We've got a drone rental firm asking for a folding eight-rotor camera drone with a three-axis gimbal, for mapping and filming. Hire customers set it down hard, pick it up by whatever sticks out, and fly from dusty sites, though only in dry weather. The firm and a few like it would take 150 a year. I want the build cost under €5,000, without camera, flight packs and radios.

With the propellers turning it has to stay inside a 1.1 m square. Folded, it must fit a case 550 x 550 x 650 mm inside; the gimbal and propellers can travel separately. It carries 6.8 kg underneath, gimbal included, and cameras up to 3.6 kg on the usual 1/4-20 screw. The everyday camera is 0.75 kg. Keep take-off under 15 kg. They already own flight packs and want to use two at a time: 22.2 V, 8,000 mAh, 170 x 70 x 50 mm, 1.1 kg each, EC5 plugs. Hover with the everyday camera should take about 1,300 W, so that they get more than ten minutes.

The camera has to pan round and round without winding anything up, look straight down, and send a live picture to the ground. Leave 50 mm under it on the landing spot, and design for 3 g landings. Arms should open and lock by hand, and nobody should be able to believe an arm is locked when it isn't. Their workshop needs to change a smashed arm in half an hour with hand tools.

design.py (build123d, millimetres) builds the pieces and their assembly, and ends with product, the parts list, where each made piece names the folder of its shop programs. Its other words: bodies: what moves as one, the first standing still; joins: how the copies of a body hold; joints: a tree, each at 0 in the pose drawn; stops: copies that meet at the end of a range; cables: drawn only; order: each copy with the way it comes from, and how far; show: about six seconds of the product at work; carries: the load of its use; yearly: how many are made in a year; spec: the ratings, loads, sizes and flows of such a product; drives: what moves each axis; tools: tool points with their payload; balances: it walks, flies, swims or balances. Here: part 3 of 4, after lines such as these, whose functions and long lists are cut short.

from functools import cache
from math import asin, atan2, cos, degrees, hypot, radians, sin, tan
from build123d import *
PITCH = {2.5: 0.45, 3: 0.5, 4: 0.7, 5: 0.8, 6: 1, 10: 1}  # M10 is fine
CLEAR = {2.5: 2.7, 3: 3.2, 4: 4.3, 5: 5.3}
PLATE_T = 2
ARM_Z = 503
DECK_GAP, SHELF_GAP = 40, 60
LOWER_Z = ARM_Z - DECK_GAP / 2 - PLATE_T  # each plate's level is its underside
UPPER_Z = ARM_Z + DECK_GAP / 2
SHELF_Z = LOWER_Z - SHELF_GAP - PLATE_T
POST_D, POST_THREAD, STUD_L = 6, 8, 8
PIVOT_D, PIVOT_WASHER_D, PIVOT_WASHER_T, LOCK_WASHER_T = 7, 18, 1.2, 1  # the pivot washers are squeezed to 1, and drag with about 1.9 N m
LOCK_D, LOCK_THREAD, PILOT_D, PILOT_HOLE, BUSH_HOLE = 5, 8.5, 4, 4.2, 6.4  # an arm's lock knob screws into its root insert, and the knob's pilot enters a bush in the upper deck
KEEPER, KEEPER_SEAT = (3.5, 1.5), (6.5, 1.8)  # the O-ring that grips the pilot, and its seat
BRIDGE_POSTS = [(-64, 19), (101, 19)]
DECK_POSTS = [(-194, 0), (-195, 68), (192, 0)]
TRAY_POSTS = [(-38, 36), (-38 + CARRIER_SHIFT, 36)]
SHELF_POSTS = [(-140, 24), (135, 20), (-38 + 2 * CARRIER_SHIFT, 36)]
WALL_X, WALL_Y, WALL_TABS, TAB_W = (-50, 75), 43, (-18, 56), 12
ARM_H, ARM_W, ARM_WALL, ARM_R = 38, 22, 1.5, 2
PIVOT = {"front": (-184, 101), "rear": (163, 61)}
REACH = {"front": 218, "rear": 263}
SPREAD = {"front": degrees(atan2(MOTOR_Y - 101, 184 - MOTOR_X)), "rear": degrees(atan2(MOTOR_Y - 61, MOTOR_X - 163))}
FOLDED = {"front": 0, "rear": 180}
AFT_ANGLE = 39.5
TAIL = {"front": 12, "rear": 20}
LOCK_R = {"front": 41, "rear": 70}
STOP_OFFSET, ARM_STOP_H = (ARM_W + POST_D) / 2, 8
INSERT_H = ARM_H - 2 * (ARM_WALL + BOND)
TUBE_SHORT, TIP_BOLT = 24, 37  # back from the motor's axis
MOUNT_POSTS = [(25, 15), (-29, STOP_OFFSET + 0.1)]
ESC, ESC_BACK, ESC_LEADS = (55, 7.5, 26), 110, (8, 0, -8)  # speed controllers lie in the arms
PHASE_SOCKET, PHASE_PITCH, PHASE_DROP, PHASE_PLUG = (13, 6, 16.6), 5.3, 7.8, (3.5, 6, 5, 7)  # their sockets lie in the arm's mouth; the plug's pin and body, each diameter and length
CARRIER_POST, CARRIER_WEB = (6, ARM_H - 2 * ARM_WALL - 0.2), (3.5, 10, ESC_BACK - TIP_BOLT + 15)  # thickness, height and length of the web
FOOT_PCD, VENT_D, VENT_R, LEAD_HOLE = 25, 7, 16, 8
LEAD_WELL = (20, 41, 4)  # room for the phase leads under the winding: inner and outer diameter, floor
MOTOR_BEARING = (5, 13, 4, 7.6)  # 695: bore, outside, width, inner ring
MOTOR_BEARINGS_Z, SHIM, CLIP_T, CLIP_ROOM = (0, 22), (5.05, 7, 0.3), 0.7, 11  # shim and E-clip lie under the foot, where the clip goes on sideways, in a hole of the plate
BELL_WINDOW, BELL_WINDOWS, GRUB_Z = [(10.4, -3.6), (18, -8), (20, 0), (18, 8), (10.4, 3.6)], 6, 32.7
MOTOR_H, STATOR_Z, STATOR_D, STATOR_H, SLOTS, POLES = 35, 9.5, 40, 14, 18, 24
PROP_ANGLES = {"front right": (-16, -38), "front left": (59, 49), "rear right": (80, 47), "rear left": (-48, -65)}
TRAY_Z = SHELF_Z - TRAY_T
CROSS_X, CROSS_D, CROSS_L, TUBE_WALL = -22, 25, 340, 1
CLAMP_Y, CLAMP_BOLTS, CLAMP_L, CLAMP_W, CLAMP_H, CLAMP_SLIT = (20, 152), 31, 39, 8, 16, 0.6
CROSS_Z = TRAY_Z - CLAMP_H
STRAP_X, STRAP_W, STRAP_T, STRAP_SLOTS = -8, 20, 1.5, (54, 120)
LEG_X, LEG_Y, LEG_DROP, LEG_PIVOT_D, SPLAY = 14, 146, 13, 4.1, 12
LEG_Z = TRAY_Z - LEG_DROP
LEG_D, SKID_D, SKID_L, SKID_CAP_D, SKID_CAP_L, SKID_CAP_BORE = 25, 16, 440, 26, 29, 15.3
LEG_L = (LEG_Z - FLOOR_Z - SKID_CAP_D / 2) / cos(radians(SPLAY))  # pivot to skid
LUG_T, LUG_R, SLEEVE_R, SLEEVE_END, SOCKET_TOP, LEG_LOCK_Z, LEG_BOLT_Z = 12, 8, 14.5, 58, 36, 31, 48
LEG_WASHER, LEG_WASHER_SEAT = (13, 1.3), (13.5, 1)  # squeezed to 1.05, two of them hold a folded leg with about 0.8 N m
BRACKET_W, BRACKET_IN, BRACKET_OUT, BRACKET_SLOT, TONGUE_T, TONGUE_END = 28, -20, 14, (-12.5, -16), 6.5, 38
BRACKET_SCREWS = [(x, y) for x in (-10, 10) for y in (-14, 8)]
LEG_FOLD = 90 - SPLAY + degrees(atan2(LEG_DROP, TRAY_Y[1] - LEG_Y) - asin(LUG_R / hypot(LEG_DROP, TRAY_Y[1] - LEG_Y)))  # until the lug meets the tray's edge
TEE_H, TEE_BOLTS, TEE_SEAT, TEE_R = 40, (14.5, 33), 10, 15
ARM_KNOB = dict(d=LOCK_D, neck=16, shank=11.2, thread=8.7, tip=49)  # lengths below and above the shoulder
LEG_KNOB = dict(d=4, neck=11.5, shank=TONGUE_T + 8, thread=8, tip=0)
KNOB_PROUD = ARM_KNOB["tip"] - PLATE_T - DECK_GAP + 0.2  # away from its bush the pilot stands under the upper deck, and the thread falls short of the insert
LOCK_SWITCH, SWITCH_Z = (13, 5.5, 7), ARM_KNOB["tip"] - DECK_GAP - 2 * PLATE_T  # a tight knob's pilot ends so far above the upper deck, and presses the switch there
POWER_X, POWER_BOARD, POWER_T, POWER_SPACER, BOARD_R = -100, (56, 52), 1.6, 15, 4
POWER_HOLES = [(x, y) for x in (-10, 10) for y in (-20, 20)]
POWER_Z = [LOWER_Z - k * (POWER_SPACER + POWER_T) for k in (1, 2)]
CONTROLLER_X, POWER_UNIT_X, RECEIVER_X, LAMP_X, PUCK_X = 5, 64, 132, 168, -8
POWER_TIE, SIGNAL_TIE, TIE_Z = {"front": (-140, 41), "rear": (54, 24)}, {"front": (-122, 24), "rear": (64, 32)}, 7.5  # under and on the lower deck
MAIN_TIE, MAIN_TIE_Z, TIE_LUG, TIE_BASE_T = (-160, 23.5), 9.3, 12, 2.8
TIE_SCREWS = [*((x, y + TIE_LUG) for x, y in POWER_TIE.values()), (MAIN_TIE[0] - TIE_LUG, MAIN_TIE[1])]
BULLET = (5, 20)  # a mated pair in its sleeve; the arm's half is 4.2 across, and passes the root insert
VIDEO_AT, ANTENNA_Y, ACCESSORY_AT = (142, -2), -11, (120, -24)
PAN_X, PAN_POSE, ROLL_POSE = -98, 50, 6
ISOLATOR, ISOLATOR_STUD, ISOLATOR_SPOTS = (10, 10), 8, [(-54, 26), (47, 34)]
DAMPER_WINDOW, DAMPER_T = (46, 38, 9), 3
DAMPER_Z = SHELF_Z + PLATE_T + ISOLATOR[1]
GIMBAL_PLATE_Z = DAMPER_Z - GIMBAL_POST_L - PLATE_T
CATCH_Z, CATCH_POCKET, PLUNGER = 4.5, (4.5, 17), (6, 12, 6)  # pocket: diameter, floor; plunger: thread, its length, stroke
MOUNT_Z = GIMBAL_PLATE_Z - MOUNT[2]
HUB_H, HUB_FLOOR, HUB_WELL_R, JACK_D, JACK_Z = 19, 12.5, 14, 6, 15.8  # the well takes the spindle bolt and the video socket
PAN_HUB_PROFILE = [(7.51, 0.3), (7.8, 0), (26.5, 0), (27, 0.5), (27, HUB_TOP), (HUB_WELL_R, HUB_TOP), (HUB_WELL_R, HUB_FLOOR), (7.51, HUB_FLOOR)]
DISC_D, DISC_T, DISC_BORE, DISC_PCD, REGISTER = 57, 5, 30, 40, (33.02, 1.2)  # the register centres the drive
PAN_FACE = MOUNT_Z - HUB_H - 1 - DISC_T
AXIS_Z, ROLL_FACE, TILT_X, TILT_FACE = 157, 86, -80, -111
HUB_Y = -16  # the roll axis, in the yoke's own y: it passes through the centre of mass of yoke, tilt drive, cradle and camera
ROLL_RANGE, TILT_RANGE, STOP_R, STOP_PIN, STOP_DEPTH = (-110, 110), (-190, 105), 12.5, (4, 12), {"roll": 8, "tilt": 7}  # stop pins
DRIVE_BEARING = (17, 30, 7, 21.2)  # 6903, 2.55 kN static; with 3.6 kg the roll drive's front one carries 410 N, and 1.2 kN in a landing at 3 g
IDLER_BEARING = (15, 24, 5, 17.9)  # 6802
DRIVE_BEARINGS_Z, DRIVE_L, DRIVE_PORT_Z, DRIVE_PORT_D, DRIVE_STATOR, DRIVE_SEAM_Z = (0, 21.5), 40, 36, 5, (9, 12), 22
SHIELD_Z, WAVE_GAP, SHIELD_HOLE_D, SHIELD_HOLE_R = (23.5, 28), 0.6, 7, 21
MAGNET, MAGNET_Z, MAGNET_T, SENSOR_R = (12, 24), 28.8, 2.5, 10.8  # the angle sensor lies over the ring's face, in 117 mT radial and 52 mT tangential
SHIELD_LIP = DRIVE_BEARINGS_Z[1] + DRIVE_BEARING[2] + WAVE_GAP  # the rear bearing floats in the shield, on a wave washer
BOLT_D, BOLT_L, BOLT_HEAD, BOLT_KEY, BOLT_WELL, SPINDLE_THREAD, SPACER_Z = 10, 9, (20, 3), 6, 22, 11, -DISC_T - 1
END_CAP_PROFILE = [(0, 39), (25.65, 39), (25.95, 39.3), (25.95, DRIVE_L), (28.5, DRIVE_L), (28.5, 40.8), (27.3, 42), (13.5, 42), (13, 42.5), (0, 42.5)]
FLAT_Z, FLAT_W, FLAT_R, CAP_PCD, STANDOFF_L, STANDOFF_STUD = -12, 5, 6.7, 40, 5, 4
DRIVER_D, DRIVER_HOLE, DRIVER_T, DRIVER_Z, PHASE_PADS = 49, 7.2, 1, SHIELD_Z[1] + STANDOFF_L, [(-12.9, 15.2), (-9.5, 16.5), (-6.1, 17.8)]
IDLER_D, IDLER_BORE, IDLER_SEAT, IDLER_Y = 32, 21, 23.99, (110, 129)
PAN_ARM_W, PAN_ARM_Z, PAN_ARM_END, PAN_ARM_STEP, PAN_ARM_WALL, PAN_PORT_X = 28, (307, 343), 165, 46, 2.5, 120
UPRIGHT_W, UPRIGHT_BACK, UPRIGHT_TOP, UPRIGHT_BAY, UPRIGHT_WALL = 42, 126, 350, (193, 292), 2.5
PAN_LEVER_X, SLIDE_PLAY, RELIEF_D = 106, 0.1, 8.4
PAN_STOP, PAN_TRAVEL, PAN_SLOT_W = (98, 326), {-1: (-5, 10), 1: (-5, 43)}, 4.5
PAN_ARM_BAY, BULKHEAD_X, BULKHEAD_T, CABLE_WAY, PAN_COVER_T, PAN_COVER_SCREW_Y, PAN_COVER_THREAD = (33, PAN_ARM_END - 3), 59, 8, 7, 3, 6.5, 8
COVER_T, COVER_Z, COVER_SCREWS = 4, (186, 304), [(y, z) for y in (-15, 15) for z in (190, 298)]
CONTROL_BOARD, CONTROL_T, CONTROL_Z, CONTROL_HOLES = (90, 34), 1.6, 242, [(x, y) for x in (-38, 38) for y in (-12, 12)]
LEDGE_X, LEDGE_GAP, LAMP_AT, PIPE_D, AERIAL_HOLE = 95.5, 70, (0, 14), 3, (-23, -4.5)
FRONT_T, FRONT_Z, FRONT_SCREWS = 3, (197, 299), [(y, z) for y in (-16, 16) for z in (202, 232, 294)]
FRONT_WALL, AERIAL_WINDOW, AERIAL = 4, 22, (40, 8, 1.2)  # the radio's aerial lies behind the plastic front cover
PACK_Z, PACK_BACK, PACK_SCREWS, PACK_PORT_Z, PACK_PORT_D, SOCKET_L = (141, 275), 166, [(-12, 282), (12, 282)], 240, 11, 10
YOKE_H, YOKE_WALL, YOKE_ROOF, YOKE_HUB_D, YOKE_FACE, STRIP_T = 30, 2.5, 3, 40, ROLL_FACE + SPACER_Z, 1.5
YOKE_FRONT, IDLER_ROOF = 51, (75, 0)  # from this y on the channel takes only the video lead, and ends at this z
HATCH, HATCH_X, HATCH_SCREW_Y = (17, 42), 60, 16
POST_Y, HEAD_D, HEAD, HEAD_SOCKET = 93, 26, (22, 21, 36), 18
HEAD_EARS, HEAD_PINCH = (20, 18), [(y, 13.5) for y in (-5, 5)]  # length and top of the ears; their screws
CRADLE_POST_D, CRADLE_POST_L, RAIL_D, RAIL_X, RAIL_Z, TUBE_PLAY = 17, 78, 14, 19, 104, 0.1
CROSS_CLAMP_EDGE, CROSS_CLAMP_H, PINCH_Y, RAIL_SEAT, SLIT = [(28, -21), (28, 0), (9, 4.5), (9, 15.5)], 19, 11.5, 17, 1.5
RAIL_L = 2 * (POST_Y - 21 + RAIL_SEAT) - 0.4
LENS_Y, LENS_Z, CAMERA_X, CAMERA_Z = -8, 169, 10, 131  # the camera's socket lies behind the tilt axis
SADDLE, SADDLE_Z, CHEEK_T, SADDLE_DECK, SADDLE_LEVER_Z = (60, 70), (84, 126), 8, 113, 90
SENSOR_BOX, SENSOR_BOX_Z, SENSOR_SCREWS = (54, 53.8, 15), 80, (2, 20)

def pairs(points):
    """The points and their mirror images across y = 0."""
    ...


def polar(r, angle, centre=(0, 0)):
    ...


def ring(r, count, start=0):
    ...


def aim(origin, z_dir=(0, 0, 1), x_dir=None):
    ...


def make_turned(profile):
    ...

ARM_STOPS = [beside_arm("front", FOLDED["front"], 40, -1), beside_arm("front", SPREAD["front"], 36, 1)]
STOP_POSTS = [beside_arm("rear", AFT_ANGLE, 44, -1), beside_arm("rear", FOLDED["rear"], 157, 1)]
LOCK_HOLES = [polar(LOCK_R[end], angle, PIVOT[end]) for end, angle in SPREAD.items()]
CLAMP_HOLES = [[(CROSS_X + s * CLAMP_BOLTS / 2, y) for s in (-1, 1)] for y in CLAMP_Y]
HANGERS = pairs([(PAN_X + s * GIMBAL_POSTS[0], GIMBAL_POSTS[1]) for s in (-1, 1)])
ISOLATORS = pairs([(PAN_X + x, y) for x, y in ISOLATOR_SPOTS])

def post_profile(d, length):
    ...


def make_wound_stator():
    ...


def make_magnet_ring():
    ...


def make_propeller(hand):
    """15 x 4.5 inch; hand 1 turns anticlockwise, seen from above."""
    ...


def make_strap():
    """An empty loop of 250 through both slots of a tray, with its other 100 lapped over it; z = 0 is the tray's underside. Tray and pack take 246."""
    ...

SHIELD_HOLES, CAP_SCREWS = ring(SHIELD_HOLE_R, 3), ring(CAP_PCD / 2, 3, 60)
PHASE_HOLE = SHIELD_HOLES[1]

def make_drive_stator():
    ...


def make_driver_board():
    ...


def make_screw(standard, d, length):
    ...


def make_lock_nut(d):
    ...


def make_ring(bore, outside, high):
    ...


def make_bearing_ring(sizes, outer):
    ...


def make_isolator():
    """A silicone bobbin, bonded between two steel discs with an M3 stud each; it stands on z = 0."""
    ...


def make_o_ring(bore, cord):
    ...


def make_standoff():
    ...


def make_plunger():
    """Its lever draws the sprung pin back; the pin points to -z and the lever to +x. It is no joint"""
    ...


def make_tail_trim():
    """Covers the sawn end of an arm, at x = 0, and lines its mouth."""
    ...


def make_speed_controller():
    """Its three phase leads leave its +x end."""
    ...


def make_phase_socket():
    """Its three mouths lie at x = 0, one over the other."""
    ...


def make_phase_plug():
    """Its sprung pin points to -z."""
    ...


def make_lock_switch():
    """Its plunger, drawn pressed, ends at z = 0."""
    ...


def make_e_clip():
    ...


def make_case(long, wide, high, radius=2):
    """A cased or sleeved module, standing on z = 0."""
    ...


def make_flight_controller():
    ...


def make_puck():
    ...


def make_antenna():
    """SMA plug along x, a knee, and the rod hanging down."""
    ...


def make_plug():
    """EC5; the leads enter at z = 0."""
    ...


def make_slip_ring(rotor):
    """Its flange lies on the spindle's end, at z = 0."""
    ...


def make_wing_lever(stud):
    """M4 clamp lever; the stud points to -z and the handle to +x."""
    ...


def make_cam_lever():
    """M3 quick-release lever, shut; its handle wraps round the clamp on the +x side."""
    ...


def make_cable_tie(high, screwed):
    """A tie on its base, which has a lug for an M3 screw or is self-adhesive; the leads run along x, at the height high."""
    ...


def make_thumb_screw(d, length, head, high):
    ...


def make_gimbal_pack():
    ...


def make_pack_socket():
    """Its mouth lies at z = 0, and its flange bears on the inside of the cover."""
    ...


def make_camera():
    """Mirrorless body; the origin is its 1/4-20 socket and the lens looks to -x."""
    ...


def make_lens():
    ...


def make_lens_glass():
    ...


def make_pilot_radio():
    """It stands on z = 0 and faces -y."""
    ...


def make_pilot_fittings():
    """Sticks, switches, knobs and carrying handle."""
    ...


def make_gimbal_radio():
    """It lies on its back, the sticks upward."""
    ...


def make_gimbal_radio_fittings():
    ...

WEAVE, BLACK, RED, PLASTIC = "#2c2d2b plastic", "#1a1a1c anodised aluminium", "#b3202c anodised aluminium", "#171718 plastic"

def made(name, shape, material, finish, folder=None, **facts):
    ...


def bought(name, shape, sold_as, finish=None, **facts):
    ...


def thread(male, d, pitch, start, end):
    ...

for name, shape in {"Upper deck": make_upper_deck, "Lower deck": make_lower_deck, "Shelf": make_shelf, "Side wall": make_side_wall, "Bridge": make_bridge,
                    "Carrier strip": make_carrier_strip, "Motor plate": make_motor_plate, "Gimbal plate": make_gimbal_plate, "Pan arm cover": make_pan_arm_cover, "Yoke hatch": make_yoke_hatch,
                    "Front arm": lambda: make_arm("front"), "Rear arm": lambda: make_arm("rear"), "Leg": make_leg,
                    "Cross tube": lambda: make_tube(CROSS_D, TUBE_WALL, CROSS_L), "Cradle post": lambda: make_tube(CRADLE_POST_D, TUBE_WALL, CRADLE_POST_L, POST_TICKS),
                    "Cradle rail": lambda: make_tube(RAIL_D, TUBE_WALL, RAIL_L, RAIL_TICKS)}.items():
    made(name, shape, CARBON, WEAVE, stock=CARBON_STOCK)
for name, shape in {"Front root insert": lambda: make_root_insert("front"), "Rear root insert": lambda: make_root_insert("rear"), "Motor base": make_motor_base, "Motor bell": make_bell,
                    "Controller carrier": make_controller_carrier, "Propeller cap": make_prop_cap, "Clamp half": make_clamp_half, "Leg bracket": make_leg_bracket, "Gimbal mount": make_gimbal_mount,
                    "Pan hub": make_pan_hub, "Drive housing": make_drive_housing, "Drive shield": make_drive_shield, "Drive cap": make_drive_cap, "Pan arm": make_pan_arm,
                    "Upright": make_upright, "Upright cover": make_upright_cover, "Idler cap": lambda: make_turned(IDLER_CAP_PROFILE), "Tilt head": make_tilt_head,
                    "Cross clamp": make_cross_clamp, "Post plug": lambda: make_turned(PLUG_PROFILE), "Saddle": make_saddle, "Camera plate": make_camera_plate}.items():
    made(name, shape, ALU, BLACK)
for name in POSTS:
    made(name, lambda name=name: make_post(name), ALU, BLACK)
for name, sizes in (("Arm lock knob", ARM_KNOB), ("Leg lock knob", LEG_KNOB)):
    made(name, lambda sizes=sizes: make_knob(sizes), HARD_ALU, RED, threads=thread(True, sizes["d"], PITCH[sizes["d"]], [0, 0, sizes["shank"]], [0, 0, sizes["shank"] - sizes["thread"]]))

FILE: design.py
made("Gimbal driver board", make_driver_board, "FR4", "green plastic")

bought("Wound stator", make_wound_stator, "frameless outrunner motor 4014, 400 rpm/V, 24 V 40 A", "copper", material="electrical steel M270-35A", grams=82)
bought("Magnet ring", make_magnet_ring, "frameless outrunner motor 4014, 400 rpm/V, 24 V 40 A", "#151516 paint", material="steel", grams=38)
bought("Upper propeller", lambda: make_propeller(1), "carbon propeller 15 x 4.5, anticlockwise", "#343533 plastic", material="carbon fibre", grams=24)
bought("Lower propeller", lambda: make_propeller(-1), "carbon propeller 15 x 4.5, clockwise", "#343533 plastic", material="carbon fibre", grams=24)
bought("Speed controller", make_speed_controller, "brushless speed controller 40 A, 6S, opto, with three 16 AWG phase leads", PLASTIC, grams=28)
bought("Phase socket", make_phase_socket, "three-way 3.5 mm bullet socket 60 A in a flat housing", PLASTIC, grams=2.5)
bought("Phase plug", make_phase_plug, "3.5 mm bullet plug 60 A in heat-shrink sleeve", PLASTIC, grams=0.5)
bought("Bullet connector", lambda: make_turned(post_profile(*BULLET)), "3.5 mm bullet connector 60 A, a pair in heat-shrink sleeve", PLASTIC, grams=1.3)
bought("Tail trim", make_tail_trim, "rubber edge trim for a 1.5 mm wall", "black rubber", material="rubber")
bought("Arm stop", lambda: make_ring(3, POST_D, ARM_STOP_H), "round threaded spacer M3 x 6 x 8", BLACK, material="aluminium", threads=thread(False, 3, PITCH[3], [0, 0, 0], [0, 0, ARM_STOP_H]))
bought("Flight controller", make_flight_controller, "flight controller with inertial unit and arming-switch input, 5 V 1.5 W", "#e8741e plastic", grams=27)
bought("Power unit", lambda: make_case(39.5, 27.5, 10), "power unit, 7.4 to 26 V in, 5 V 3 A out", PLASTIC, grams=28)
bought("Receiver", lambda: make_case(47, 25, 14), "radio receiver 2.4 GHz, 14 channels, 5 V 0.4 W", PLASTIC, grams=13)
bought("Status lamp", lambda: make_case(25, 25, 7), "status lamp module 5 V 0.5 W", "#d98a4e plastic", grams=13)
bought("Satellite puck", make_puck, "GPS receiver and compass on its foot, 5 V 0.5 W", "#262628 plastic", grams=33)
bought("Video transmitter", lambda: make_case(52, 29, 12), "video transmitter 5.8 GHz 600 mW, 7 to 26 V 4 W", PLASTIC, grams=30)
bought("Video antenna", make_antenna, "video transmitter 5.8 GHz 600 mW, 7 to 26 V 4 W", PLASTIC, grams=9)
bought("Battery plug", make_plug, "EC5 battery plug 120 A", "#3a3fb5 plastic", grams=9)
bought("Accessory plug", lambda: make_case(22, 16, 8), "XT60 accessory socket 30 A", "#e0b030 plastic", grams=5)
bought("Battery strap", make_strap, "hook-and-loop battery strap 20 x 350, woven with non-slip rubber", "#141418 fabric", material="fabric", grams=10)
bought("Cable tie", lambda: make_cable_tie(TIE_Z, False), "cable tie 3.6 with self-adhesive clamp base", PLASTIC, material="PA6")
for name, high in (("Power lead tie", TIE_Z), ("Main lead tie", MAIN_TIE_Z)):
    bought(name, lambda high=high: make_cable_tie(high, True), "cable tie 3.6 with screw-down clamp base", PLASTIC, material="PA6")
for name, bore, d, long in (("Head grommet", 4, 15, 10), ("Shield grommet", 4, SHIELD_HOLE_D, SHIELD_Z[1] - SHIELD_Z[0]), ("Motor grommet", 6, LEAD_HOLE, LEAD_WELL[2]), ("Drive grommet", 3.6, DRIVE_PORT_D, 2.6)):
    bought(name, lambda bore=bore, d=d, long=long: make_ring(bore, d + 0.3, long), f"split rubber cable bush for a {d} mm hole, {long} long", "black rubber", material="rubber")
bought("Slip ring bush", lambda: make_turned([(1.85, -0.7), (4.5, -0.7), (4.5, 0), (3.7, 0), (3.7, DRIVER_T), (4.5, DRIVER_T), (4.5, DRIVER_T + 0.7), (1.85, DRIVER_T + 0.7)]),
       "rubber grommet for a 7.2 mm hole, bore 3.7", "black rubber", material="rubber")
bought("Yoke plug", lambda: make_turned([(0, 1.2), (9, 1.2), (9.5, 0.6), (10.5, 1.2), (12.5, 0.8), (12.5, 0), (11.15, 0), (11.15, -3.5), (9.5, -3.5), (9.5, -0.6), (0, -0.6)]), "rubber blanking plug for a 22 mm hole", "black rubber", material="rubber")
bought("Light pipe", lambda: make_turned(post_profile(PIPE_D - 0.06, 8.4)), "straight light pipe 3 mm", "clear", material="acrylic")
bought("Gimbal aerial", lambda: make_case(*AERIAL, 1), "self-adhesive 2.4 GHz aerial with coaxial lead", "green plastic", grams=1)
bought("Pivot washer", lambda: make_ring(PIVOT_D + 0.2, PIVOT_WASHER_D, PIVOT_WASHER_T), "rubber washer 7 x 18 x 1.2", "black rubber", material="rubber")
bought("Leg washer", lambda: make_ring(CLEAR[4], *LEG_WASHER), "rubber washer 4.3 x 13 x 1.3", "black rubber", material="rubber")
bought("Knob keeper", lambda: make_o_ring(*KEEPER), "ORING 3.5x1.5")
bought("Lock washer", lambda: make_ring(CLEAR[LOCK_D], 10, LOCK_WASHER_T), "NYLON M5", PLASTIC)
bought("Isolator", make_isolator, "silicone bobbin isolator 10 x 10, 35 Shore A, 14 N/mm, with two M3 x 8 studs", "black rubber", material="silicone", grams=2.5,
       threads=thread(True, 3, PITCH[3], [0, 0, 0], [0, 0, -ISOLATOR_STUD]) + thread(True, 3, PITCH[3], [0, 0, ISOLATOR[1]], [0, 0, ISOLATOR[1] + ISOLATOR_STUD]))
bought("Power board spacer", lambda: make_ring(3.2, 6, POWER_SPACER), "nylon spacer 3.2 x 6 x 15", "#eeeadb plastic", material="PA6")
bought("Board standoff", make_standoff, "hexagon standoff M3 x 5, male-female", "aluminium", material="aluminium",
       threads=thread(True, 3, PITCH[3], [0, 0, 0], [0, 0, -STANDOFF_STUD]) + thread(False, 3, PITCH[3], [0, 0, STANDOFF_L], [0, 0, STANDOFF_L - STANDOFF_STUD]))
bought("Spindle spacer", lambda: make_ring(17.1, 19, DRIVE_BEARINGS_Z[0] - SPACER_Z), "bearing spacer 17 x 19 x 6", "stainless steel", material="steel")
bought("Wave washer", lambda: make_ring(26.2, 29.8, WAVE_GAP + 0.2), "wave washer for a 30 mm bearing, 1.5 free, 60 N at 0.6", "blackened steel", material="spring steel", grams=0.2, flexible=True)
bought("Drive stator", make_drive_stator, "frameless torque motor 50 x 12, 14.4 V 1.3 A", "copper", material="electrical steel M270-35A", grams=88)
bought("Drive rotor", lambda: make_ring(20.06, 29.6, DRIVE_STATOR[1]), "frameless torque motor 50 x 12, 14.4 V 1.3 A", "steel", material="steel", grams=38)
bought("Encoder magnet", lambda: make_ring(MAGNET[0] + 0.06, MAGNET[1], MAGNET_T), "ring magnet 12 x 24 x 2.5, N35, magnetised across", "nickel", material="steel", grams=6.4)
bought("Slip ring", lambda: make_slip_ring(False), "miniature capsule slip ring, 6 ways 1 A", PLASTIC, grams=3)
bought("Slip ring rotor", lambda: make_slip_ring(True), "miniature capsule slip ring, 6 ways 1 A", PLASTIC, grams=1)
bought("Video socket", lambda: make_turned([(1.25, 0), (JACK_D / 2 - 0.05, 0), (JACK_D / 2 - 0.05, -13), (0, -13), (0, -11.5), (1.25, -11.5)]), "2.5 mm jack socket", "brass", grams=1)
bought("Video plug", lambda: make_turned([(0, -11), (0.9, -11), (1.26, -10.4), (1.26, 0), (2.9, 0), (2.9, 10), (1.8, 16), (0, 16)]), "2.5 mm jack plug", PLASTIC, grams=2)
bought("Inertial sensor", lambda: make_case(40, 30, 8), "inertial sensor module, CAN with crystal and 120 ohm terminator, 14.4 V 0.3 W", "green plastic", grams=10)
bought("Gimbal battery", make_gimbal_pack, "lithium-polymer battery 4S 14.4 V 1580 mAh in a hard case with a keyed plug, protection and thermistor", "#222324 plastic", grams=195)
bought("Battery socket", make_pack_socket, "keyed panel socket, 2 ways 10 A", PLASTIC, grams=2)
bought("Wing lever", lambda: make_wing_lever(20), "clamp lever M4x20", RED, material="aluminium", grams=5, threads=thread(True, 4, 0.7, [0, 0, 0], [0, 0, -20]))
bought("Pan lever", lambda: make_wing_lever(8), "clamp lever M4x8", RED, material="aluminium", grams=4, threads=thread(True, 4, 0.7, [0, 0, 0], [0, 0, -8]))
bought("Cam lever", make_cam_lever, "quick-release cam lever M3x17", RED, material="aluminium", grams=8, threads=thread(True, 3, 0.5, [0, 0, 0], [0, 0, -17]))
bought("Plate thumb screw", lambda: make_thumb_screw(4, 20, 13, 9), "knurled thumb screw M4x20", "brass", material="brass", threads=thread(True, 4, 0.7, [0, 0, 0], [0, 0, -20]))
bought("Mount thumb screw", lambda: make_thumb_screw(4, 16, 13, 7), "knurled thumb screw M4x16", "brass", material="brass", threads=thread(True, 4, 0.7, [0, 0, 0], [0, 0, -16]))
bought("Safety plunger", make_plunger, "spring-loaded indexing plunger M6 with lever, pin 3 x 6", "stainless steel", material="stainless steel 303", threads=thread(True, 6, 1, [0, 0, 0], [0, 0, -PLUNGER[1]]))
bought("Battery thumb screw", lambda: make_thumb_screw(3, 8, 11, 9), "knurled thumb screw M3x8", BLACK, material="aluminium", threads=thread(True, 3, 0.5, [0, 0, 0], [0, 0, -8]))
bought("Camera screw", lambda: make_thumb_screw(6.35, 9, 12, 3), "camera screw 1/4-20 x 9", "stainless steel", material="steel", threads=thread(True, 6.35, 1.27, [0, 0, 0], [0, 0, -9]))
CAMERA, PILOT, OPERATOR = "mirrorless camera with 14-42 mm lens and its own battery", "14-channel 2.4 GHz radio transmitter with its own battery", "gimbal remote 2.4 GHz with its own battery"
bought("Camera", make_camera, CAMERA, "#1b1b1c plastic", grams=560, threads=thread(False, 6.35, 1.27, [0, 0, 0], [0, 0, 7]))
bought("Lens", make_lens, CAMERA, "#202023 plastic", grams=170)
bought("Lens glass", make_lens_glass, CAMERA, "#3c4440 plastic", material="glass", grams=10)
bought("Pilot radio", make_pilot_radio, PILOT, "#232322 plastic", grams=840)
bought("Pilot radio fittings", make_pilot_fittings, PILOT, "chrome", grams=60)
bought("Pilot radio display", lambda: make_case(69.8, 33.8, 1), PILOT, "#a3a68c plastic", grams=10)
bought("Gimbal radio", make_gimbal_radio, OPERATOR, "#1c1d1e plastic", grams=420)
bought("Gimbal radio fittings", make_gimbal_radio_fittings, OPERATOR, "chrome", grams=20)
for name, code, sizes in (("Motor bearing", 695, MOTOR_BEARING), ("Gimbal bearing", 6903, DRIVE_BEARING), ("Idler bearing", 6802, IDLER_BEARING)):
    bought(name + " inner", lambda sizes=sizes: make_bearing_ring(sizes, False), f"BEARING {code}")
    bought(name + " outer", lambda sizes=sizes: make_bearing_ring(sizes, True), f"BEARING {code}")
bought("E-clip", make_e_clip, "DIN6799 4")
bought("Lock switch", make_lock_switch, "sealed subminiature plunger switch 13 x 5.5 x 7, normally open, with side leads", PLASTIC, grams=2)
bought("Clip shim", lambda: make_ring(*SHIM), "brass shim washer 5 x 7 x 0.3", "brass", material="brass")
bought("Lock bush", lambda: make_turned([(PILOT_HOLE / 2, -1), (PILOT_HOLE / 2 + 0.5, -1.5), (BUSH_HOLE / 2 + 0.04, -1.5), (BUSH_HOLE / 2 + 0.04, 0), (4.37, 0), (4.37, 2), (PILOT_HOLE / 2, 2)]),
       "broaching bush, plain bore 4.2, with a knurled shank for a 6.4 hole in laminate", "stainless steel", material="steel")
bought("Washer M2.5", lambda: make_ring(2.7, 6, 0.5), "ISO7089 M2.5")
bought("Stop pin", lambda: make_turned(post_profile(STOP_PIN[0] + 0.02, STOP_PIN[1])), "hardened dowel pin ISO 8734 4 x 12", "steel", material="steel")
for d in (2.5, 3):
    bought(f"Lock nut M{d}", lambda d=d: make_lock_nut(d), f"ISO10511 M{d}")
SCREWS = {"Cap screw": "ISO4762", "Button screw": "ISO7380", "Countersunk screw": "ISO10642", "Set screw": "ISO4026", "Tapping screw": "TAPPING"}

# ================================================================ where each copy goes, in the order of assembly
# Every screw that has no lock nut is set with medium thread locker, but for the knobs, levers and thumb screws; those of the propellers with a weak one.
# The set screws on the gimbal's spindles only clock them, and are nipped with 0.3 N m; spindle bolts and slit heads carry the load.
UP, DOWN, AFT, FORE, RIGHT, LEFT = (0, 0, 1), (0, 0, -1), (1, 0, 0), (-1, 0, 0), (0, 1, 0), (0, -1, 0)
places, bodies, joins, joints, stops, drives, cables = {}, {"frame": []}, [], [], [], [], []


def xyz(vector):
    return [round(v, 4) for v in vector]


class Bench:
    """A sub-assembly with its own coordinates: it places copies on a body and keeps their order."""

    def __init__(self, name, at=Location(), body="frame"):
        self.name, self.at, self.body, self.steps = name, at, body, []

    def point(self, p):
        return xyz((self.at * Pos(p)).position)

    def way(self, v):
        return xyz((self.at * Pos(v)).position - self.at.position)

    def place(self, piece, at, body=None):
        places.setdefault(piece, []).append(self.at * (at if isinstance(at, Location) else Pos(at)))
        bodies.setdefault(body or self.body, []).append(copy := f"{piece}-{len(places[piece])}")
        return copy

    def step(self, copies, way, travel=40, **how):
        self.steps.append({"put": copies, **({"from": self.way(way), "travel": travel} if way else {}), **how})

    def put(self, piece, spots, way=None, travel=40, body=None, join=(), **how):
        """Copies of one piece go in; join is the copy that they are fast to and how, or a list of such."""
        copies = [self.place(piece, at, body) for at in (spots if isinstance(spots, list) else [spots])]
        self.step(copies, way, travel, **how)
        joins.extend([copy, *to] for copy in copies for to in (join if isinstance(join, list) else [join] * bool(join)))
        return copies if isinstance(spots, list) else copies[0]

    def screws(self, kind, d, length, spots, way, body=None, clear=4):
        name = f"{kind} {'' if kind == 'Tapping screw' else 'M'}{d}x{length}"
        bought(name, lambda: make_screw(SCREWS[kind], d, length), f"{SCREWS[kind]} {name.split()[-1]}", "blackened steel")
        return self.put(name, [aim(p, way) for p in spots], way, length + clear, body)

    def bearing(self, name, at, way, travel, housing, shaft_body):
        """It is pressed into housing; with none, it floats."""
        rings = [self.place(name + " outer", at), self.place(name + " inner", at, shaft_body)]
        self.step(rings, way, travel)
        if housing:
            joins.append([rings[0], housing, "press"])

    def take(self, other, way, travel=80, **how):
        self.steps.append({"group": other.name, "steps": other.steps})
        self.step(["@" + other.name], way, travel, **how)

    def route(self, *points):
        return [(self.body, self.point(p)) for p in points]


def on(points, z):
    return [(x, y, z) for x, y in points]


def cable(d, finish, stations):
    """A lead through stations (body, point); at each it runs the mean way of the stretches before and after."""
    points = [Vector(p) for _, p in stations]
    runs = [(b - a).normalized() for a, b in zip(points, points[1:])]
    ways = [(a + b).normalized() for a, b in zip(runs[:1] + runs, runs + runs[-1:])]
    cables.append({"d": d, "finish": finish, "through": [[body, xyz(p), xyz(way)] for (body, p), way in zip(stations, ways)]})


def lock_joint(name, nut, at, axis, d, length, proud=0):
    """A thumb screw that stands so proud, and is taken right out of the body nut."""
    ends = [round(360 * way / PITCH[d]) for way in (proud - length, proud)]
    joints.append({"name": name, "type": "screw", "on": nut, "moves": name, "at": at, "axis": axis, "pitch": PITCH[d], "range": ends, "comes_out": True})
    return joints[-1]["range"][0]


def rotor_motor(name, arm, side, angle):
    """A motor on its plate, over the arm (side 1) or under it (-1), and the bench on which its propeller goes on later."""
    at = arm.at * Pos(REACH[name.split()[0]], 0, side * (ARM_H / 2 + PLATE_T)) * Rot(0 if side > 0 else 180, 0, 0)
    motor = Bench(name + " motor", at, arm.body)
    rotor = Bench(name + " rotor", aim(at.position, (0, 0, side), (*polar(1, angle), 0)), name + " rotor")
    base = motor.put("Motor base", (0, 0, 0))
    for z, way in zip(MOTOR_BEARINGS_Z, (DOWN, UP)):
        motor.bearing("Motor bearing", (0, 0, z), way, 12, base, rotor.body)
    motor.put("Motor grommet", (-VENT_R, 0, 0), UP, 30, join=(base, "press"))
    stator = motor.put("Wound stator", (0, 0, STATOR_Z), UP, 25, join=(base, "glue"))
    bell = rotor.put("Motor bell", (0, 0, 0))
    rotor.put("Motor shaft", (0, 0, 0), DOWN, 25, join=(bell, "press"))
    rotor.screws("Set screw", 2.5, 6, [(0, 8.5, GRUB_Z)], RIGHT)
    magnets = rotor.put("Magnet ring", (0, 0, STATOR_Z), DOWN, 30, join=(bell, "glue"))
    motor.take(rotor, UP)
    motor.put("Clip shim", (0, 0, -SHIM[2]), DOWN, 10, rotor.body)
    motor.put("E-clip", aim((0, 0, -SHIM[2] - CLIP_T), UP, FORE), AFT, 30, rotor.body)
    motor.put("Motor plate", (0, 0, -PLATE_T), DOWN)
    motor.screws("Cap screw", 3, 6, on(ring(FOOT_PCD / 2, 4, 45), -PLATE_T), DOWN)
    joints.append({"name": rotor.body, "type": "hinge", "on": arm.body, "moves": rotor.body, "at": xyz(at.position), "axis": UP})
    drives.append({"joint": rotor.body, "by": [stator, magnets], "rated": 0.45, "peak": 0.95, "speed": 42000, "brake": False})  # 0.024 N m/A; 7000 rpm under load
    middle, lane, plug = -ARM_H / 2 - PLATE_T, (CARRIER_POST[0] + PHASE_SOCKET[1]) / 2, PHASE_PLUG[3] - TUBE_SHORT
    motor.plugs = [(-TUBE_SHORT, lane, middle - PHASE_DROP + k * PHASE_PITCH) for k in (1, 0, -1)]
    for k, (turn, up, (_, _, z)) in enumerate(zip((180, 60, -60), ESC_LEADS, motor.plugs)):  # three 16 AWG phases: winding, foot, a loop between the plates, plug, socket, speed controller
        (x, y), r = polar(1.6, turn, (-VENT_R, 0)), 8.2 + 2.7 * k
        bend = [(plug + along, lane, z + r + rise) for along, rise in (polar(r, angle) for angle in (-90, -45, 0))]
        cable(2.7, "black rubber", motor.route((x, y, 6.8), (x, y, 0), ((x + plug + r) / 2, (y + lane) / 2, (z + r) / 2), *bend[::-1]))
        cable(2.7, "black rubber", motor.route((-TUBE_SHORT - PHASE_SOCKET[0], lane, z), (-44, lane, z), (-76, lane, middle + up), (ESC[0] / 2 - ESC_BACK, lane, middle + up)))
    return motor, rotor

def folding_arm(end, side):
    """side 1 is the craft's right. Gives the arm's bench and those of its rotors."""
    name = f"{end} {'right' if side > 0 else 'left'}"
    angle = AFT_ANGLE if name == "rear left" else SPREAD[end]
    arm = Bench(name + " arm", Location((PIVOT[end][0], side * PIVOT[end][1], ARM_Z), (0, 0, side * angle)), name + " arm")
    reach, skin = REACH[end], ARM_H / 2 + PLATE_T
    tube = arm.put(f"{end.title()} arm", (0, 0, 0))
    root, carrier = Bench(name + " root", arm.at, arm.body), Bench(name + " controllers", arm.at, arm.body)
    root.put(f"{end.title()} root insert", (0, 0, 0), join=(tube, "glue"))
    root.put("Knob keeper", (LOCK_R[end], 0, INSERT_H / 2 - KEEPER_SEAT[1] + KEEPER[1] / 2), UP, 5)
    arm.take(root, FORE, 120)
    arm.put("Tail trim", (-TAIL[end], 0, 0), FORE, 10, join=(tube, "press"))
    web, sockets = carrier.put("Controller carrier", (reach - TIP_BOLT, 0, 0)), []
    for s in (1, -1):
        arm.put("Lock washer", aim((LOCK_R[end], 0, s * ARM_H / 2), (0, 0, s)), (0, 0, s), 5, join=(tube, "glue"))  # the arm bears on the decks through these
        carrier.put("Speed controller", aim((reach - ESC_BACK, s * CARRIER_WEB[0] / 2, 0), (0, s, 0), AFT), (0, s, 0), 15, join=(web, "glue"))  # with thermal tape
        carrier.put("Phase socket", (reach - TUBE_SHORT, s * (CARRIER_POST[0] + PHASE_SOCKET[1]) / 2, -s * PHASE_DROP), (0, s, 0), 15, join=(web, "glue"))
        sockets.append(carrier.steps[-1]["put"][0])
    arm.take(carrier, AFT, 125)
    rotors, posts = [], [(reach + x, y) for x, y in pairs(MOUNT_POSTS)]
    plugs = Bench(name + " plugs", arm.at, arm.body)  # they go in last, between the plates, and come out with nothing undone
    for s, level, turn, socket in zip((1, -1), ("upper", "lower"), PROP_ANGLES[name], sockets):
        motor, rotor = rotor_motor(f"{name} {level}", arm, s, turn)
        arm.take(motor, (0, 0, s), 30)
        if s > 0:
            arm.put("Short post", on(posts, -ARM_H / 2), DOWN, 45)
        arm.screws("Cap screw", 3, 10, on(posts, s * skin), (0, 0, s))
        arm.screws("Cap screw", 3, 10, [(reach - TIP_BOLT, 0, s * skin)], (0, 0, s))
        plugs.put("Phase plug", [aim((reach + x, s * y, s * (skin + z)), AFT) for x, y, z in motor.plugs], AFT, 65, join=(socket, "press"))
        rotors.append(rotor)
    arm.steps += plugs.steps
    arm.tube, arm.angle, arm.end, arm.side, arm.rotors = tube, angle, end, side, rotors
    return arm


def landing_leg(side, tray):
    name = f"{'right' if side > 0 else 'left'} leg"
    at = Location((LEG_X, side * LEG_Y, LEG_Z), (0, 0, 90 - 90 * side)) * Rot(SPLAY, 0, 0)
    leg, root = Bench(name, at, name), Bench(name + " and bracket", at)
    sleeve = leg.put("Leg sleeve", (0, 0, 0))
    tube = leg.put("Leg", (0, 0, -SOCKET_TOP), DOWN, join=(sleeve, "glue"))
    leg.screws("Button screw", 3, 35, [(0, SLEEVE_R - 0.5, -LEG_BOLT_Z)], RIGHT)
    leg.put("Lock nut M3", aim((0, 0.5 - SLEEVE_R, -LEG_BOLT_Z), LEFT), LEFT, 12)
    for s in (1, -1):
        leg.put("Leg washer", aim((s * (LUG_T / 2 - LEG_WASHER_SEAT[1]), 0, 0), (s, 0, 0)), (s, 0, 0), 5)
    tee = leg.put("Tee", (0, 0, -LEG_L), DOWN, 40, join=(tube, "glue"))
    skid = leg.put("Skid", aim((-SKID_L / 2, 0, -LEG_L), AFT), AFT, SKID_L / 2 + 30, join=(tee, "glue"))
    for s in (1, -1):
        leg.put("Washer M2.5", [aim((0, s * TEE_R, z - LEG_L), (0, s, 0)) for z in TEE_BOLTS], (0, s, 0), 5)
    leg.screws("Cap screw", 2.5, 35, [(0, TEE_R + 0.5, z - LEG_L) for z in TEE_BOLTS], RIGHT)
    leg.put("Lock nut M2.5", [aim((0, -TEE_R - 0.5, z - LEG_L), LEFT) for z in TEE_BOLTS], LEFT, 10)
    for piece, s in (("Front skid cap", -side), ("Rear skid cap", side)):
        leg.put(piece, aim((s * SKID_L / 2, 0, -LEG_L), (s, 0, 0)), (s, 0, 0), join=(skid, "press"))
    bracket = root.put("Leg bracket", Rot(-SPLAY, 0, 0))
    root.take(leg, (0, 0.5, -1), 60)
    root.screws("Button screw", 4, 25, [(BRACKET_W / 2, 0, 0)], AFT)
    knob = root.put("Leg lock knob", aim((0, -SLEEVE_R - TONGUE_T, -LEG_LOCK_Z), RIGHT), LEFT, 19, name + " lock")
    joints.append(fold := {"name": name, "type": "hinge", "on": "frame", "moves": name, "at": leg.point((0, 0, 0)), "axis": leg.way(AFT), "range": [0, round(LEG_FOLD, 1)],
                           "holds_by": [knob, bracket], "lifted": True})
    fold["after"] = {name + " lock": lock_joint(name + " lock", name, root.point((0, -SLEEVE_R, -LEG_LOCK_Z)), root.way(RIGHT), LEG_KNOB["d"], LEG_KNOB["shank"] + 16)}
    stops.extend({"joint": name, "at": at, "between": [sleeve, stop]} for at, stop in zip(fold["range"], (bracket, tray)))
    return root


def gimbal_drive(name, at, fixed, turning, flat):
    """Housing on the body fixed, spindle on the body turning, with its flat at that angle from the cable port. It stays open until it is wired."""
    drive, spindle = Bench(name + " drive", at, fixed), Bench(name + " spindle", at * Rot(0, 0, flat), turning)
    shield, driver = Bench(name + " shield", at, fixed), Bench(name + " driver", at, fixed)
    housing = drive.put("Drive housing", (0, 0, 0))
    drive.bearing("Gimbal bearing", (0, 0, DRIVE_BEARINGS_Z[0]), UP, 45, housing, turning)
    stator = drive.put("Drive stator", (0, 0, DRIVE_STATOR[0]), UP, 40, join=(housing, "glue"))
    drive.shaft = spindle.put("Drive spindle", (0, 0, 0))
    rotor = spindle.put("Drive rotor", (0, 0, DRIVE_STATOR[0]), UP, 30, join=(drive.shaft, "glue"))
    drive.take(spindle, UP, 65)
    drive.bearing("Gimbal bearing", (0, 0, DRIVE_BEARINGS_Z[1]), UP, 25, None, turning)
    drive.put("Wave washer", (0, 0, SHIELD_LIP - WAVE_GAP - 0.2), UP, 20)
    plate = shield.put("Drive shield", (0, 0, 0), join=(housing, "press"))
    shield.put("Shield grommet", (*PHASE_HOLE, SHIELD_Z[0]), UP, 10, join=(plate, "press"))
    drive.take(shield, UP, 25)
    drive.put("Drive grommet", aim((25.7, 0, DRIVE_PORT_Z), AFT), AFT, 6, join=(housing, "press"))
    drive.put("Encoder magnet", (0, 0, MAGNET_Z), UP, 15, turning, (drive.shaft, "glue"))
    drive.put("Board standoff", on(CAP_SCREWS, SHIELD_Z[1]), UP, 20)
    board = driver.put("Gimbal driver board", aim((0, 0, DRIVER_Z + DRIVER_T), DOWN, AFT))
    if name == "pan":  # the slip ring's case sits in the spindle; a rubber bush in the board carries its rotor round
        case, stub = (drive.place(piece, (0, 0, MAGNET_Z + MAGNET_T), body) for piece, body in (("Slip ring", turning), ("Slip ring rotor", fixed)))
        drive.step([case, stub], UP, 30)
        joins.append([case, drive.shaft, "glue"])
        driver.put("Slip ring bush", (0, 0, DRIVER_Z), UP, 8, join=[(board, "press"), (stub, "press")])
    drive.take(driver, UP, 15)
    drive.put("Board standoff", on(CAP_SCREWS, DRIVER_Z + DRIVER_T), UP, 15)
    for pad, angle in zip(PHASE_PADS, (200, 80, -40)):
        cable(1.2, "copper", drive.route(*[(*polar(1, angle, PHASE_HOLE), z) for z in (23, 26, 29)], (*pad, DRIVER_Z)))
    drives.append({"joint": name, "by": [stator, rotor], "rated": 0.46, "peak": 0.46, "speed": {"pan": 90, "roll": 30, "tilt": 100}[name], "brake": False})  # 14.4 V on 11 ohms give the rated 1.3 A at stall, and no more
    return drive


def close_drive(drive, bench):
    """The cap goes on once the drive is on its link and its leads are plugged in."""
    cap = Bench(drive.name + " cap", drive.at, drive.body)
    cap.put("Drive cap", (0, 0, 0), UP, 15)
    cap.screws("Countersunk screw", 3, 6, on(CAP_SCREWS, END_CAP_PROFILE[6][1]), UP)
    bench.steps += cap.steps


# ---------------------------------------------------------------- shelf, carrier and gimbal posts
craft = Bench("craft")
shelf_top, deck_floor, deck_top = SHELF_Z + PLATE_T, LOWER_Z + PLATE_T, UPPER_Z + PLATE_T
shelf = craft.put("Shelf", (0, 0, SHELF_Z))
trays = craft.put("Battery tray", [(0, 0, TRAY_Z), aim((0, 0, SHELF_Z), DOWN, AFT)], DOWN, 20)
craft.put("Shelf post", on(pairs(SHELF_POSTS + TRAY_POSTS), shelf_top), UP, 20)
craft.screws("Cap screw", 3, 10, on(pairs(SHELF_POSTS), SHELF_Z), DOWN)
craft.screws("Cap screw", 3, 10, on(pairs(TRAY_POSTS), TRAY_Z), DOWN)
for turn, tray in zip((0, 180), trays):
    craft.put("Battery strap", Location((STRAP_X, 0, TRAY_Z), (0, 0, turn)), join=(tray, "glue"), in_place="threaded")
for side, tray in zip((1, -1), trays):
    craft.take(landing_leg(side, tray), DOWN, 50)
craft.screws("Button screw", 3, 10, on(pairs([(LEG_X + x, LEG_Y + y) for x, y in BRACKET_SCREWS]), SHELF_Z), UP)
clamps = pairs([(CROSS_X, y) for y in CLAMP_Y])
upper_halves = craft.put("Clamp half", [aim(p, LEFT, AFT) for p in on(clamps, CROSS_Z)], DOWN, 20)
craft.put("Cross tube", aim((CROSS_X, -CROSS_L / 2, CROSS_Z), RIGHT), DOWN, 30, join=[(half, "clamp") for half in upper_halves])
craft.put("Clamp half", [aim(p, RIGHT, AFT) for p in on(clamps, CROSS_Z)], DOWN, 20)
craft.put("Carrier strip", (0, 0, CROSS_Z - CLAMP_H - PLATE_T), DOWN, 20)
craft.screws("Cap screw", 3, 45, on(pairs(CLAMP_HOLES[0]), shelf_top) + on(pairs(CLAMP_HOLES[1]), SHELF_Z), UP)
craft.put("Lock nut M3", [aim(p, DOWN) for p in on(pairs(CLAMP_HOLES[0] + CLAMP_HOLES[1]), CROSS_Z - CLAMP_H - PLATE_T)], DOWN, 12)
craft.put("Isolator", on(ISOLATORS, shelf_top), UP, 15)
craft.put("Lock nut M3", [aim(p, DOWN) for p in on(ISOLATORS, SHELF_Z)], DOWN, 12)
hanger = Bench("damper plate")
hanger.put("Damper plate", (PAN_X, 0, DAMPER_Z))
hanger.put("Gimbal post", on(HANGERS, GIMBAL_PLATE_Z + PLATE_T), DOWN, 10)
hanger.screws("Button screw", 3, 10, on(HANGERS, DAMPER_Z + DAMPER_T), UP)
craft.take(hanger, UP, 100)
craft.put("Lock nut M3", on(ISOLATORS, DAMPER_Z + DAMPER_T), UP, 12)
video = [craft.place("Video transmitter", aim((*VIDEO_AT, SHELF_Z), DOWN, AFT)), craft.place("Video antenna", (VIDEO_AT[0] + 26, ANTENNA_Y, SHELF_Z - 6))]
craft.step(video, DOWN, 20)
joins.append([video[0], shelf, "glue"])
craft.put("Side wall", [aim((0, side * WALL_Y + PLATE_T / 2, shelf_top + SHELF_GAP / 2), LEFT, AFT) for side in (1, -1)], UP, 10)

# ---------------------------------------------------------------- lower deck with power boards and avionics
deck = Bench("lower deck")
lower = deck.put("Lower deck", (0, 0, LOWER_Z))
spots = [(POWER_X + x, y) for x, y in POWER_HOLES]
deck.screws("Cap screw", 3, 40, on(spots, deck_floor), UP)
for z in POWER_Z:
    deck.put("Power board spacer", on(spots, z + POWER_T), DOWN, 45)
    deck.put("Power board", (POWER_X, 0, z), DOWN, 30)
deck.put("Lock nut M3", [aim(p, DOWN) for p in on(spots, POWER_Z[1])], DOWN, 12)
post_spots, pivot_spots = pairs(STOP_POSTS + DECK_POSTS + BRIDGE_POSTS), pairs(PIVOT.values())
deck_posts = deck.put("Deck post", on(post_spots, deck_floor), UP, 10)
deck.screws("Cap screw", 3, 10, on(post_spots, LOWER_Z), DOWN)
arm_stops = deck.put("Arm stop", on(pairs(ARM_STOPS), deck_floor), UP, 10)
deck.screws("Cap screw", 3, 10, on(pairs(ARM_STOPS), LOWER_Z), DOWN)
deck.put("Pivot post", on(pivot_spots, deck_floor), UP, 10)
deck.screws("Cap screw", 4, 10, on(pivot_spots, LOWER_Z), DOWN)
for piece, at in (("Flight controller", (CONTROLLER_X, 0)), ("Power unit", (POWER_UNIT_X, 0)), ("Receiver", (RECEIVER_X, 0))):
    deck.put(piece, (*at, deck_floor), UP, 20, join=(lower, "glue"))
deck.put("Power lead tie", [aim((x, y, LOWER_Z), DOWN, FORE if y > 0 else AFT) for x, y in pairs(POWER_TIE.values())], DOWN, 15)
deck.put("Cable tie", on(pairs(SIGNAL_TIE.values()), deck_floor), UP, 15, join=(lower, "glue"))
deck.put("Main lead tie", [aim(p, DOWN, LEFT) for p in on(pairs([MAIN_TIE]), LOWER_Z)], DOWN, 20)
deck.screws("Button screw", 3, 10, on(pairs(TIE_SCREWS), deck_floor), UP)
deck.put("Lock nut M3", [aim(p, DOWN) for p in on(pairs(TIE_SCREWS), LOWER_Z - TIE_BASE_T)], DOWN, 12)
deck.put("Status lamp", aim((LAMP_X, 0, LOWER_Z), DOWN, AFT), DOWN, 20, join=(lower, "glue"))
craft.take(deck, UP, 70)
craft.screws("Button screw", 3, 10, on(pairs(SHELF_POSTS + TRAY_POSTS), deck_floor), UP)

# ---------------------------------------------------------------- arms, upper deck and bridge
pivot_washers = craft.put("Pivot washer", on(pivot_spots, deck_floor), UP, 45)
arms = [folding_arm(end, side) for end in PIVOT for side in (1, -1)]
for arm in arms:
    craft.take(arm, UP, 50)
arms_on = len(craft.steps)  # here the arms are plugged in
craft.put("Pivot washer", on(pivot_spots, ARM_Z + ARM_H / 2), UP, 10)
lid = Bench("upper deck")
upper = lid.put("Upper deck", (0, 0, UPPER_Z))
lid.put("Accessory plug", aim((*ACCESSORY_AT, UPPER_Z), DOWN, AFT), DOWN, 15, join=(upper, "glue"))
lid.put("Lock bush", on(pairs(LOCK_HOLES), deck_top), UP, 10, join=(upper, "press"))
lock_switches = []  # each is glued into its cap over a gauge, so that it closes when the pilot is 0.5 short of its end
for end, (x, y) in zip(PIVOT, LOCK_HOLES):
    for s in (1, -1):
        switch = Bench(f"{end} {'right' if s > 0 else 'left'} lock switch", aim((x, s * y, deck_top), UP, (*polar(1, s * SPREAD[end]), 0)))
        switch_cap = switch.put("Switch cap", (0, 0, 0), join=(upper, "glue"))
        switch.put("Lock switch", (0, 0, SWITCH_Z), DOWN, 20, join=(switch_cap, "glue"))
        lid.take(switch, UP, 20)
        lock_switches.append((end, s, switch))
craft.take(lid, UP, 60)
craft.screws("Button screw", 3, 10, on(pairs(STOP_POSTS + DECK_POSTS), deck_top), UP)
craft.screws("Cap screw", 4, 10, on(pivot_spots, deck_top), UP)
craft.put("Bridge post", on(pairs(BRIDGE_POSTS), deck_top), UP, 15)
bridge = craft.put("Bridge", (0, 0, deck_top + ARM_H), UP, 10)
craft.screws("Cap screw", 3, 10, on(pairs(BRIDGE_POSTS), deck_top + ARM_H + PLATE_T), UP)
craft.put("Satellite puck", (PUCK_X, 0, deck_top + ARM_H + PLATE_T), UP, 10, join=(bridge, "glue"))
# Before an arm folds, its propellers are turned to trail along it, those of the arm beside it out of its way, and the empty strap is pressed flat.
# To fold both arms of a side, the propellers are taken off.
# The pivot washers hold an unlocked arm. An O-ring in the root insert grips each knob, so that it can neither shake loose nor drop out.
STOWED = {"front right": (0, 12), "front left": (0, 12), "rear right": (0, -3.5), "rear left": (0, 24)}
SWING_IN = round(SPREAD["rear"] - AFT_ANGLE, 3)
for arm, washer in zip(arms, pivot_washers):
    name, locked = arm.body[:-4], arm.angle == SPREAD[arm.end]
    proud = 0 if locked else KNOB_PROUD
    shoulder = arm.point((LOCK_R[arm.end], 0, LOWER_Z - ARM_Z - proud))
    knob = craft.put("Arm lock knob", tuple(shoulder), DOWN, 55, name + " lock")
    after = {name + " lock": lock_joint(name + " lock", arm.body, shoulder, UP, LOCK_D, ARM_KNOB["tip"] + 1, proud)}
    if not locked:
        joints[-1]["after"] = {name + " fold": SWING_IN}
    for other in arms:
        for rotor, drawn, aside in zip(other.rotors, PROP_ANGLES[other.body[:-4]], STOWED[other.body[:-4]]):
            if other.side == arm.side:
                sight = Vector(rotor.point((0, 0, 0))) - Vector(arm.point((0, 0, 0)))
                after[rotor.body] = round((degrees(atan2(sight.Y, sight.X)) + (arm.side * aside if other is arm else 90) - drawn + 90) % 180 - 90, 1)
    ends = (FOLDED["front"], SPREAD["front"]) if arm.end == "front" else (AFT_ANGLE, FOLDED["rear"])
    joints.append({"name": name + " fold", "type": "hinge", "on": "frame", "moves": arm.body, "at": arm.point((0, 0, 0)), "axis": [0, 0, arm.side],
                   "range": [round(a - arm.angle, 1) for a in ends], "after": after, "holds_by": [knob if locked else washer, arm.tube]})
    for at, stop in zip(joints[-1]["range"], (arm_stops if arm.end == "front" else deck_posts)[arm.side < 0::2]):
        stops.append({"joint": name + " fold", "at": at, "between": [arm.tube, stop]})

# ---------------------------------------------------------------- gimbal
GIMBAL = Location((PAN_X, 0, 0), (0, 0, PAN_POSE))
mount = Bench("gimbal mount", Pos(PAN_X, 0, 0))
hub_z = MOUNT_Z - HUB_H
mount.put("Gimbal mount", (0, 0, MOUNT_Z))
mount.put("Gimbal plate", (0, 0, GIMBAL_PLATE_Z), UP, 10)
craft.take(mount, DOWN, 30)
craft.screws("Cap screw", 3, 18, on(HANGERS, MOUNT_Z + 3.2), DOWN)

ROLLED = GIMBAL * Pos(0, 0, AXIS_Z) * Rot(ROLL_POSE, 0, 0) * Pos(0, -HUB_Y, 0)
cradle = Bench("cradle", ROLLED * Pos(TILT_X, 0, -AXIS_Z), "tilt")
saddle = cradle.put("Saddle", (0, LENS_Y, 0))
rails = cradle.put("Cradle rail", [aim((s * RAIL_X, -RAIL_L / 2, RAIL_Z), RIGHT, (-1, 0, 1)) for s in (-1, 1)], LEFT, 140)
joins.append([rails[0], saddle, "clamp"])
tilt_heads = []  # they are bonded on one mandrel, so that their bores are in line
for s in (-1, 1):
    clamp = cradle.put("Cross clamp", Location((0, s * POST_Y, RAIL_Z), (0, 0, 90 - 90 * s)), (0, s, 0), 25, join=[(rail, "glue") for rail in rails])
    post = cradle.put("Cradle post", aim((0, s * POST_Y, AXIS_Z - HEAD_SOCKET - CRADLE_POST_L), UP, (0, s, 0)), UP, 60, join=(clamp, "clamp"))
    tilt_heads.append(cradle.put("Tilt head", Location((0, s * POST_Y, AXIS_Z), (0, 0, 90 + 90 * s)), UP, 25, join=(post, "glue")))
    cradle.put("Head grommet", aim((0, s * (POST_Y - HEAD[1] / 2), AXIS_Z), (0, s, 0)), (0, -s, 0), 14, join=(tilt_heads[-1], "press"))
    cradle.put("Post plug", (0, s * POST_Y, AXIS_Z - HEAD_SOCKET - CRADLE_POST_L - 4), DOWN, 15, join=(post, "glue"))
    cradle.put("Cam lever", aim((-s * 9, s * (POST_Y + PINCH_Y), RAIL_Z), (-s, 0, 0), (0, s, 0)), (-s, 0, 0), 45)
cradle.put("Wing lever", [aim((-SADDLE[0] / 2, LENS_Y + s * (SADDLE[1] - CHEEK_T) / 2, SADDLE_LEVER_Z), FORE, DOWN) for s in (-1, 1)], FORE, 25)
sensor = Bench("sensor box", cradle.at * Pos(0, LENS_Y, SENSOR_BOX_Z), "tilt")
box = sensor.put("Sensor box", (0, 0, 0))
sensor.put("Inertial sensor", (0, 0, 2), AFT, 55, join=(box, "glue"))
cradle.take(sensor, DOWN, 25)
for s in (-1, 1):
    cradle.screws("Tapping screw", 2.9, 16, [(x, LENS_Y + s * SADDLE[1] / 2, SADDLE_LEVER_Z - 1) for x in SENSOR_SCREWS], (0, s, 0))

fork = Bench("yoke", ROLLED, "roll")
yoke = fork.put("Yoke", (0, 0, 0))
fork.put("Stop pin", aim((YOKE_FACE - STOP_DEPTH["roll"], HUB_Y, -STOP_R), AFT), AFT, 15, join=(yoke, "press"))
fork.take(cradle, FORE, 60)
fork.put("Stop pin", aim((TILT_X, STOP_DEPTH["tilt"] - POST_Y - HEAD[1] / 2, -STOP_R), LEFT), LEFT, 20, "tilt", (tilt_heads[0], "press"))
tilt_drive = gimbal_drive("tilt", fork.at * aim((TILT_X, TILT_FACE, 0), LEFT, AFT), "roll", "tilt", 180)
fork.take(tilt_drive, LEFT, 70)
fork.screws("Button screw", 3, 10, [(TILT_X + x, TILT_FACE + DISC_T, z) for x, z in ring(DISC_PCD / 2, 4, 45)], RIGHT, clear=50)
fork.bearing("Idler bearing", aim((TILT_X, IDLER_Y[0] + 2, 0), RIGHT), RIGHT, 25, yoke, "tilt")
fork.put("Idler pin", aim((TILT_X, -TILT_FACE, 0), RIGHT, FORE), RIGHT, 45, "tilt")
fork.screws("Set screw", 4, 6, [(TILT_X - FLAT_R - 6, s * (FLAT_Z - TILT_FACE), 0) for s in (-1, 1)], FORE, "tilt")
pinch = [(s * POST_Y + y, z) for s in (-1, 1) for y, z in HEAD_PINCH]
fork.screws("Cap screw", 3, 25, [(TILT_X - HEAD_EARS[0] / 2, *p) for p in pinch], FORE, "tilt")
fork.put("Lock nut M3", [aim((TILT_X + HEAD_EARS[0] / 2, *p), AFT) for p in pinch], AFT, 10, "tilt")

column = Bench("gimbal", GIMBAL, "pan")
upright = column.put("Upright", (0, 0, 0))
roll_drive = gimbal_drive("roll", GIMBAL * aim((ROLL_FACE, 0, AXIS_Z), AFT, UP), "pan", "roll", ROLL_POSE)
column.take(roll_drive, AFT, 70)
column.screws("Cap screw", 3, 6, [(ROLL_FACE - 1.8, y, AXIS_Z + z) for y, z in ring(DISC_PCD / 2, 4, 45)], FORE)
board_x = LEDGE_X + CONTROL_T
column.put("Gimbal control board", aim((LEDGE_X, 0, CONTROL_Z), AFT, UP), AFT)
column.screws("Button screw", 3, 6, [(board_x, y, CONTROL_Z + z) for z, y in CONTROL_HOLES], AFT)
front = Bench("front cover", GIMBAL * aim((ROLL_FACE + FRONT_T, 0, 0), FORE, UP), "pan")
cover = front.put("Front cover", (0, 0, 0))
front.put("Light pipe", aim((CONTROL_Z + LAMP_AT[0], -LAMP_AT[1], FRONT_T), DOWN), UP, 12, join=(cover, "glue"))
front.put("Gimbal aerial", aim((CONTROL_Z + 10, 0, 0), DOWN, AFT), DOWN, 10, join=(cover, "glue"))
column.take(front, FORE, 15)
column.screws("Countersunk screw", 3, 6, [(ROLL_FACE, *p) for p in FRONT_SCREWS], FORE)
back = Bench("upright cover", GIMBAL, "pan")
cover = back.put("Upright cover", (0, 0, 0))
back.put("Battery socket", aim((UPRIGHT_BACK + COVER_T, 0, PACK_PORT_Z), FORE), FORE, 15, join=(cover, "glue"))
column.take(back, AFT, 15)
column.screws("Countersunk screw", 3, 10, [(UPRIGHT_BACK + COVER_T, *p) for p in COVER_SCREWS], AFT)
column.put("Spindle spacer", aim((YOKE_FACE, 0, AXIS_Z), AFT), FORE, 25, "roll")
column.take(fork, FORE, 30)
yoke_hub = Bench("yoke hub", fork.at * Pos(0, HUB_Y, 0), "roll")
yoke_hub.put("Spindle bolt", aim((YOKE_FACE - HUB_FLOOR, 0, 0), FORE, RIGHT), FORE, 35)
column.steps += yoke_hub.steps
column.screws("Set screw", 4, 10, [(ROLL_FACE + FLAT_Z, *polar(FLAT_R + 10, 90 + ROLL_POSE, (0, AXIS_Z)))], (0, *polar(1, 90 + ROLL_POSE)), "roll")
head = Bench("pan arm", GIMBAL, "pan")
head.put("Pan arm", (0, 0, 0))
pan_drive = gimbal_drive("pan", GIMBAL * aim((0, 0, PAN_FACE), DOWN, AFT), "pan", "frame", PAN_POSE)
head.take(pan_drive, DOWN, 70)
head.screws("Cap screw", 3, 6, on(ring(DISC_PCD / 2, 4, 45), PAN_FACE + 1.8), UP)
head.put("Pan arm cover", aim((0, 0, PAN_ARM_Z[0] + PAN_COVER_T), DOWN, AFT), DOWN, 10)
head.screws("Countersunk screw", 3, 10, on(pairs([(BULKHEAD_X, PAN_COVER_SCREW_Y)]), PAN_ARM_Z[0]), DOWN)
column.take(head, FORE, 70)
column.put("Pan lever", aim((PAN_LEVER_X, 0, PAN_ARM_Z[1] + 8), UP, (-0.8, -0.6, 0)), UP, 12)
column.screws("Button screw", 4, 10, [(PAN_STOP[0], -UPRIGHT_W / 2, PAN_STOP[1])], LEFT)
hub = Bench("pan hub", Pos(PAN_X, 0, hub_z))
hub.put("Spindle spacer", aim((0, 0, 0), DOWN), UP, 25)
pan_hub = hub.put("Pan hub", (0, 0, 0), UP, 20)
hub.put("Spindle bolt", (0, 0, HUB_FLOOR), UP, 30)
hub.screws("Set screw", 4, 10, [(FLAT_R + 10, 0, SPACER_Z - FLAT_Z)], AFT)
jack = aim((0, PAN_HUB_PROFILE[3][0], JACK_Z), RIGHT)
socket = hub.put("Video socket", jack, RIGHT, 20, join=(pan_hub, "glue"))
column.steps += hub.steps
for drive in (tilt_drive, roll_drive, pan_drive):
    close_drive(drive, column)
covers = Bench("yoke covers", fork.at, "roll")  # the yoke is closed last, over its finished and tested leads
covers.put("Idler cap", aim((TILT_X, IDLER_Y[1] - 2, 0), RIGHT), RIGHT, 10, join=(yoke, "press"))
covers.put("Yoke plug", aim((YOKE_FRONT, HUB_Y, 0), FORE), FORE, 10, join=(yoke, "press"))
covers.put("Yoke hatch", (HATCH_X, HUB_Y, YOKE_H / 2), UP, 10)
covers.screws("Button screw", 3, 6, [(HATCH_X, HUB_Y + s * HATCH_SCREW_Y, YOKE_H / 2 + PLATE_T) for s in (1, -1)], UP)
covers.put("Yoke cover", (0, 0, -YOKE_H / 2), DOWN, 20)
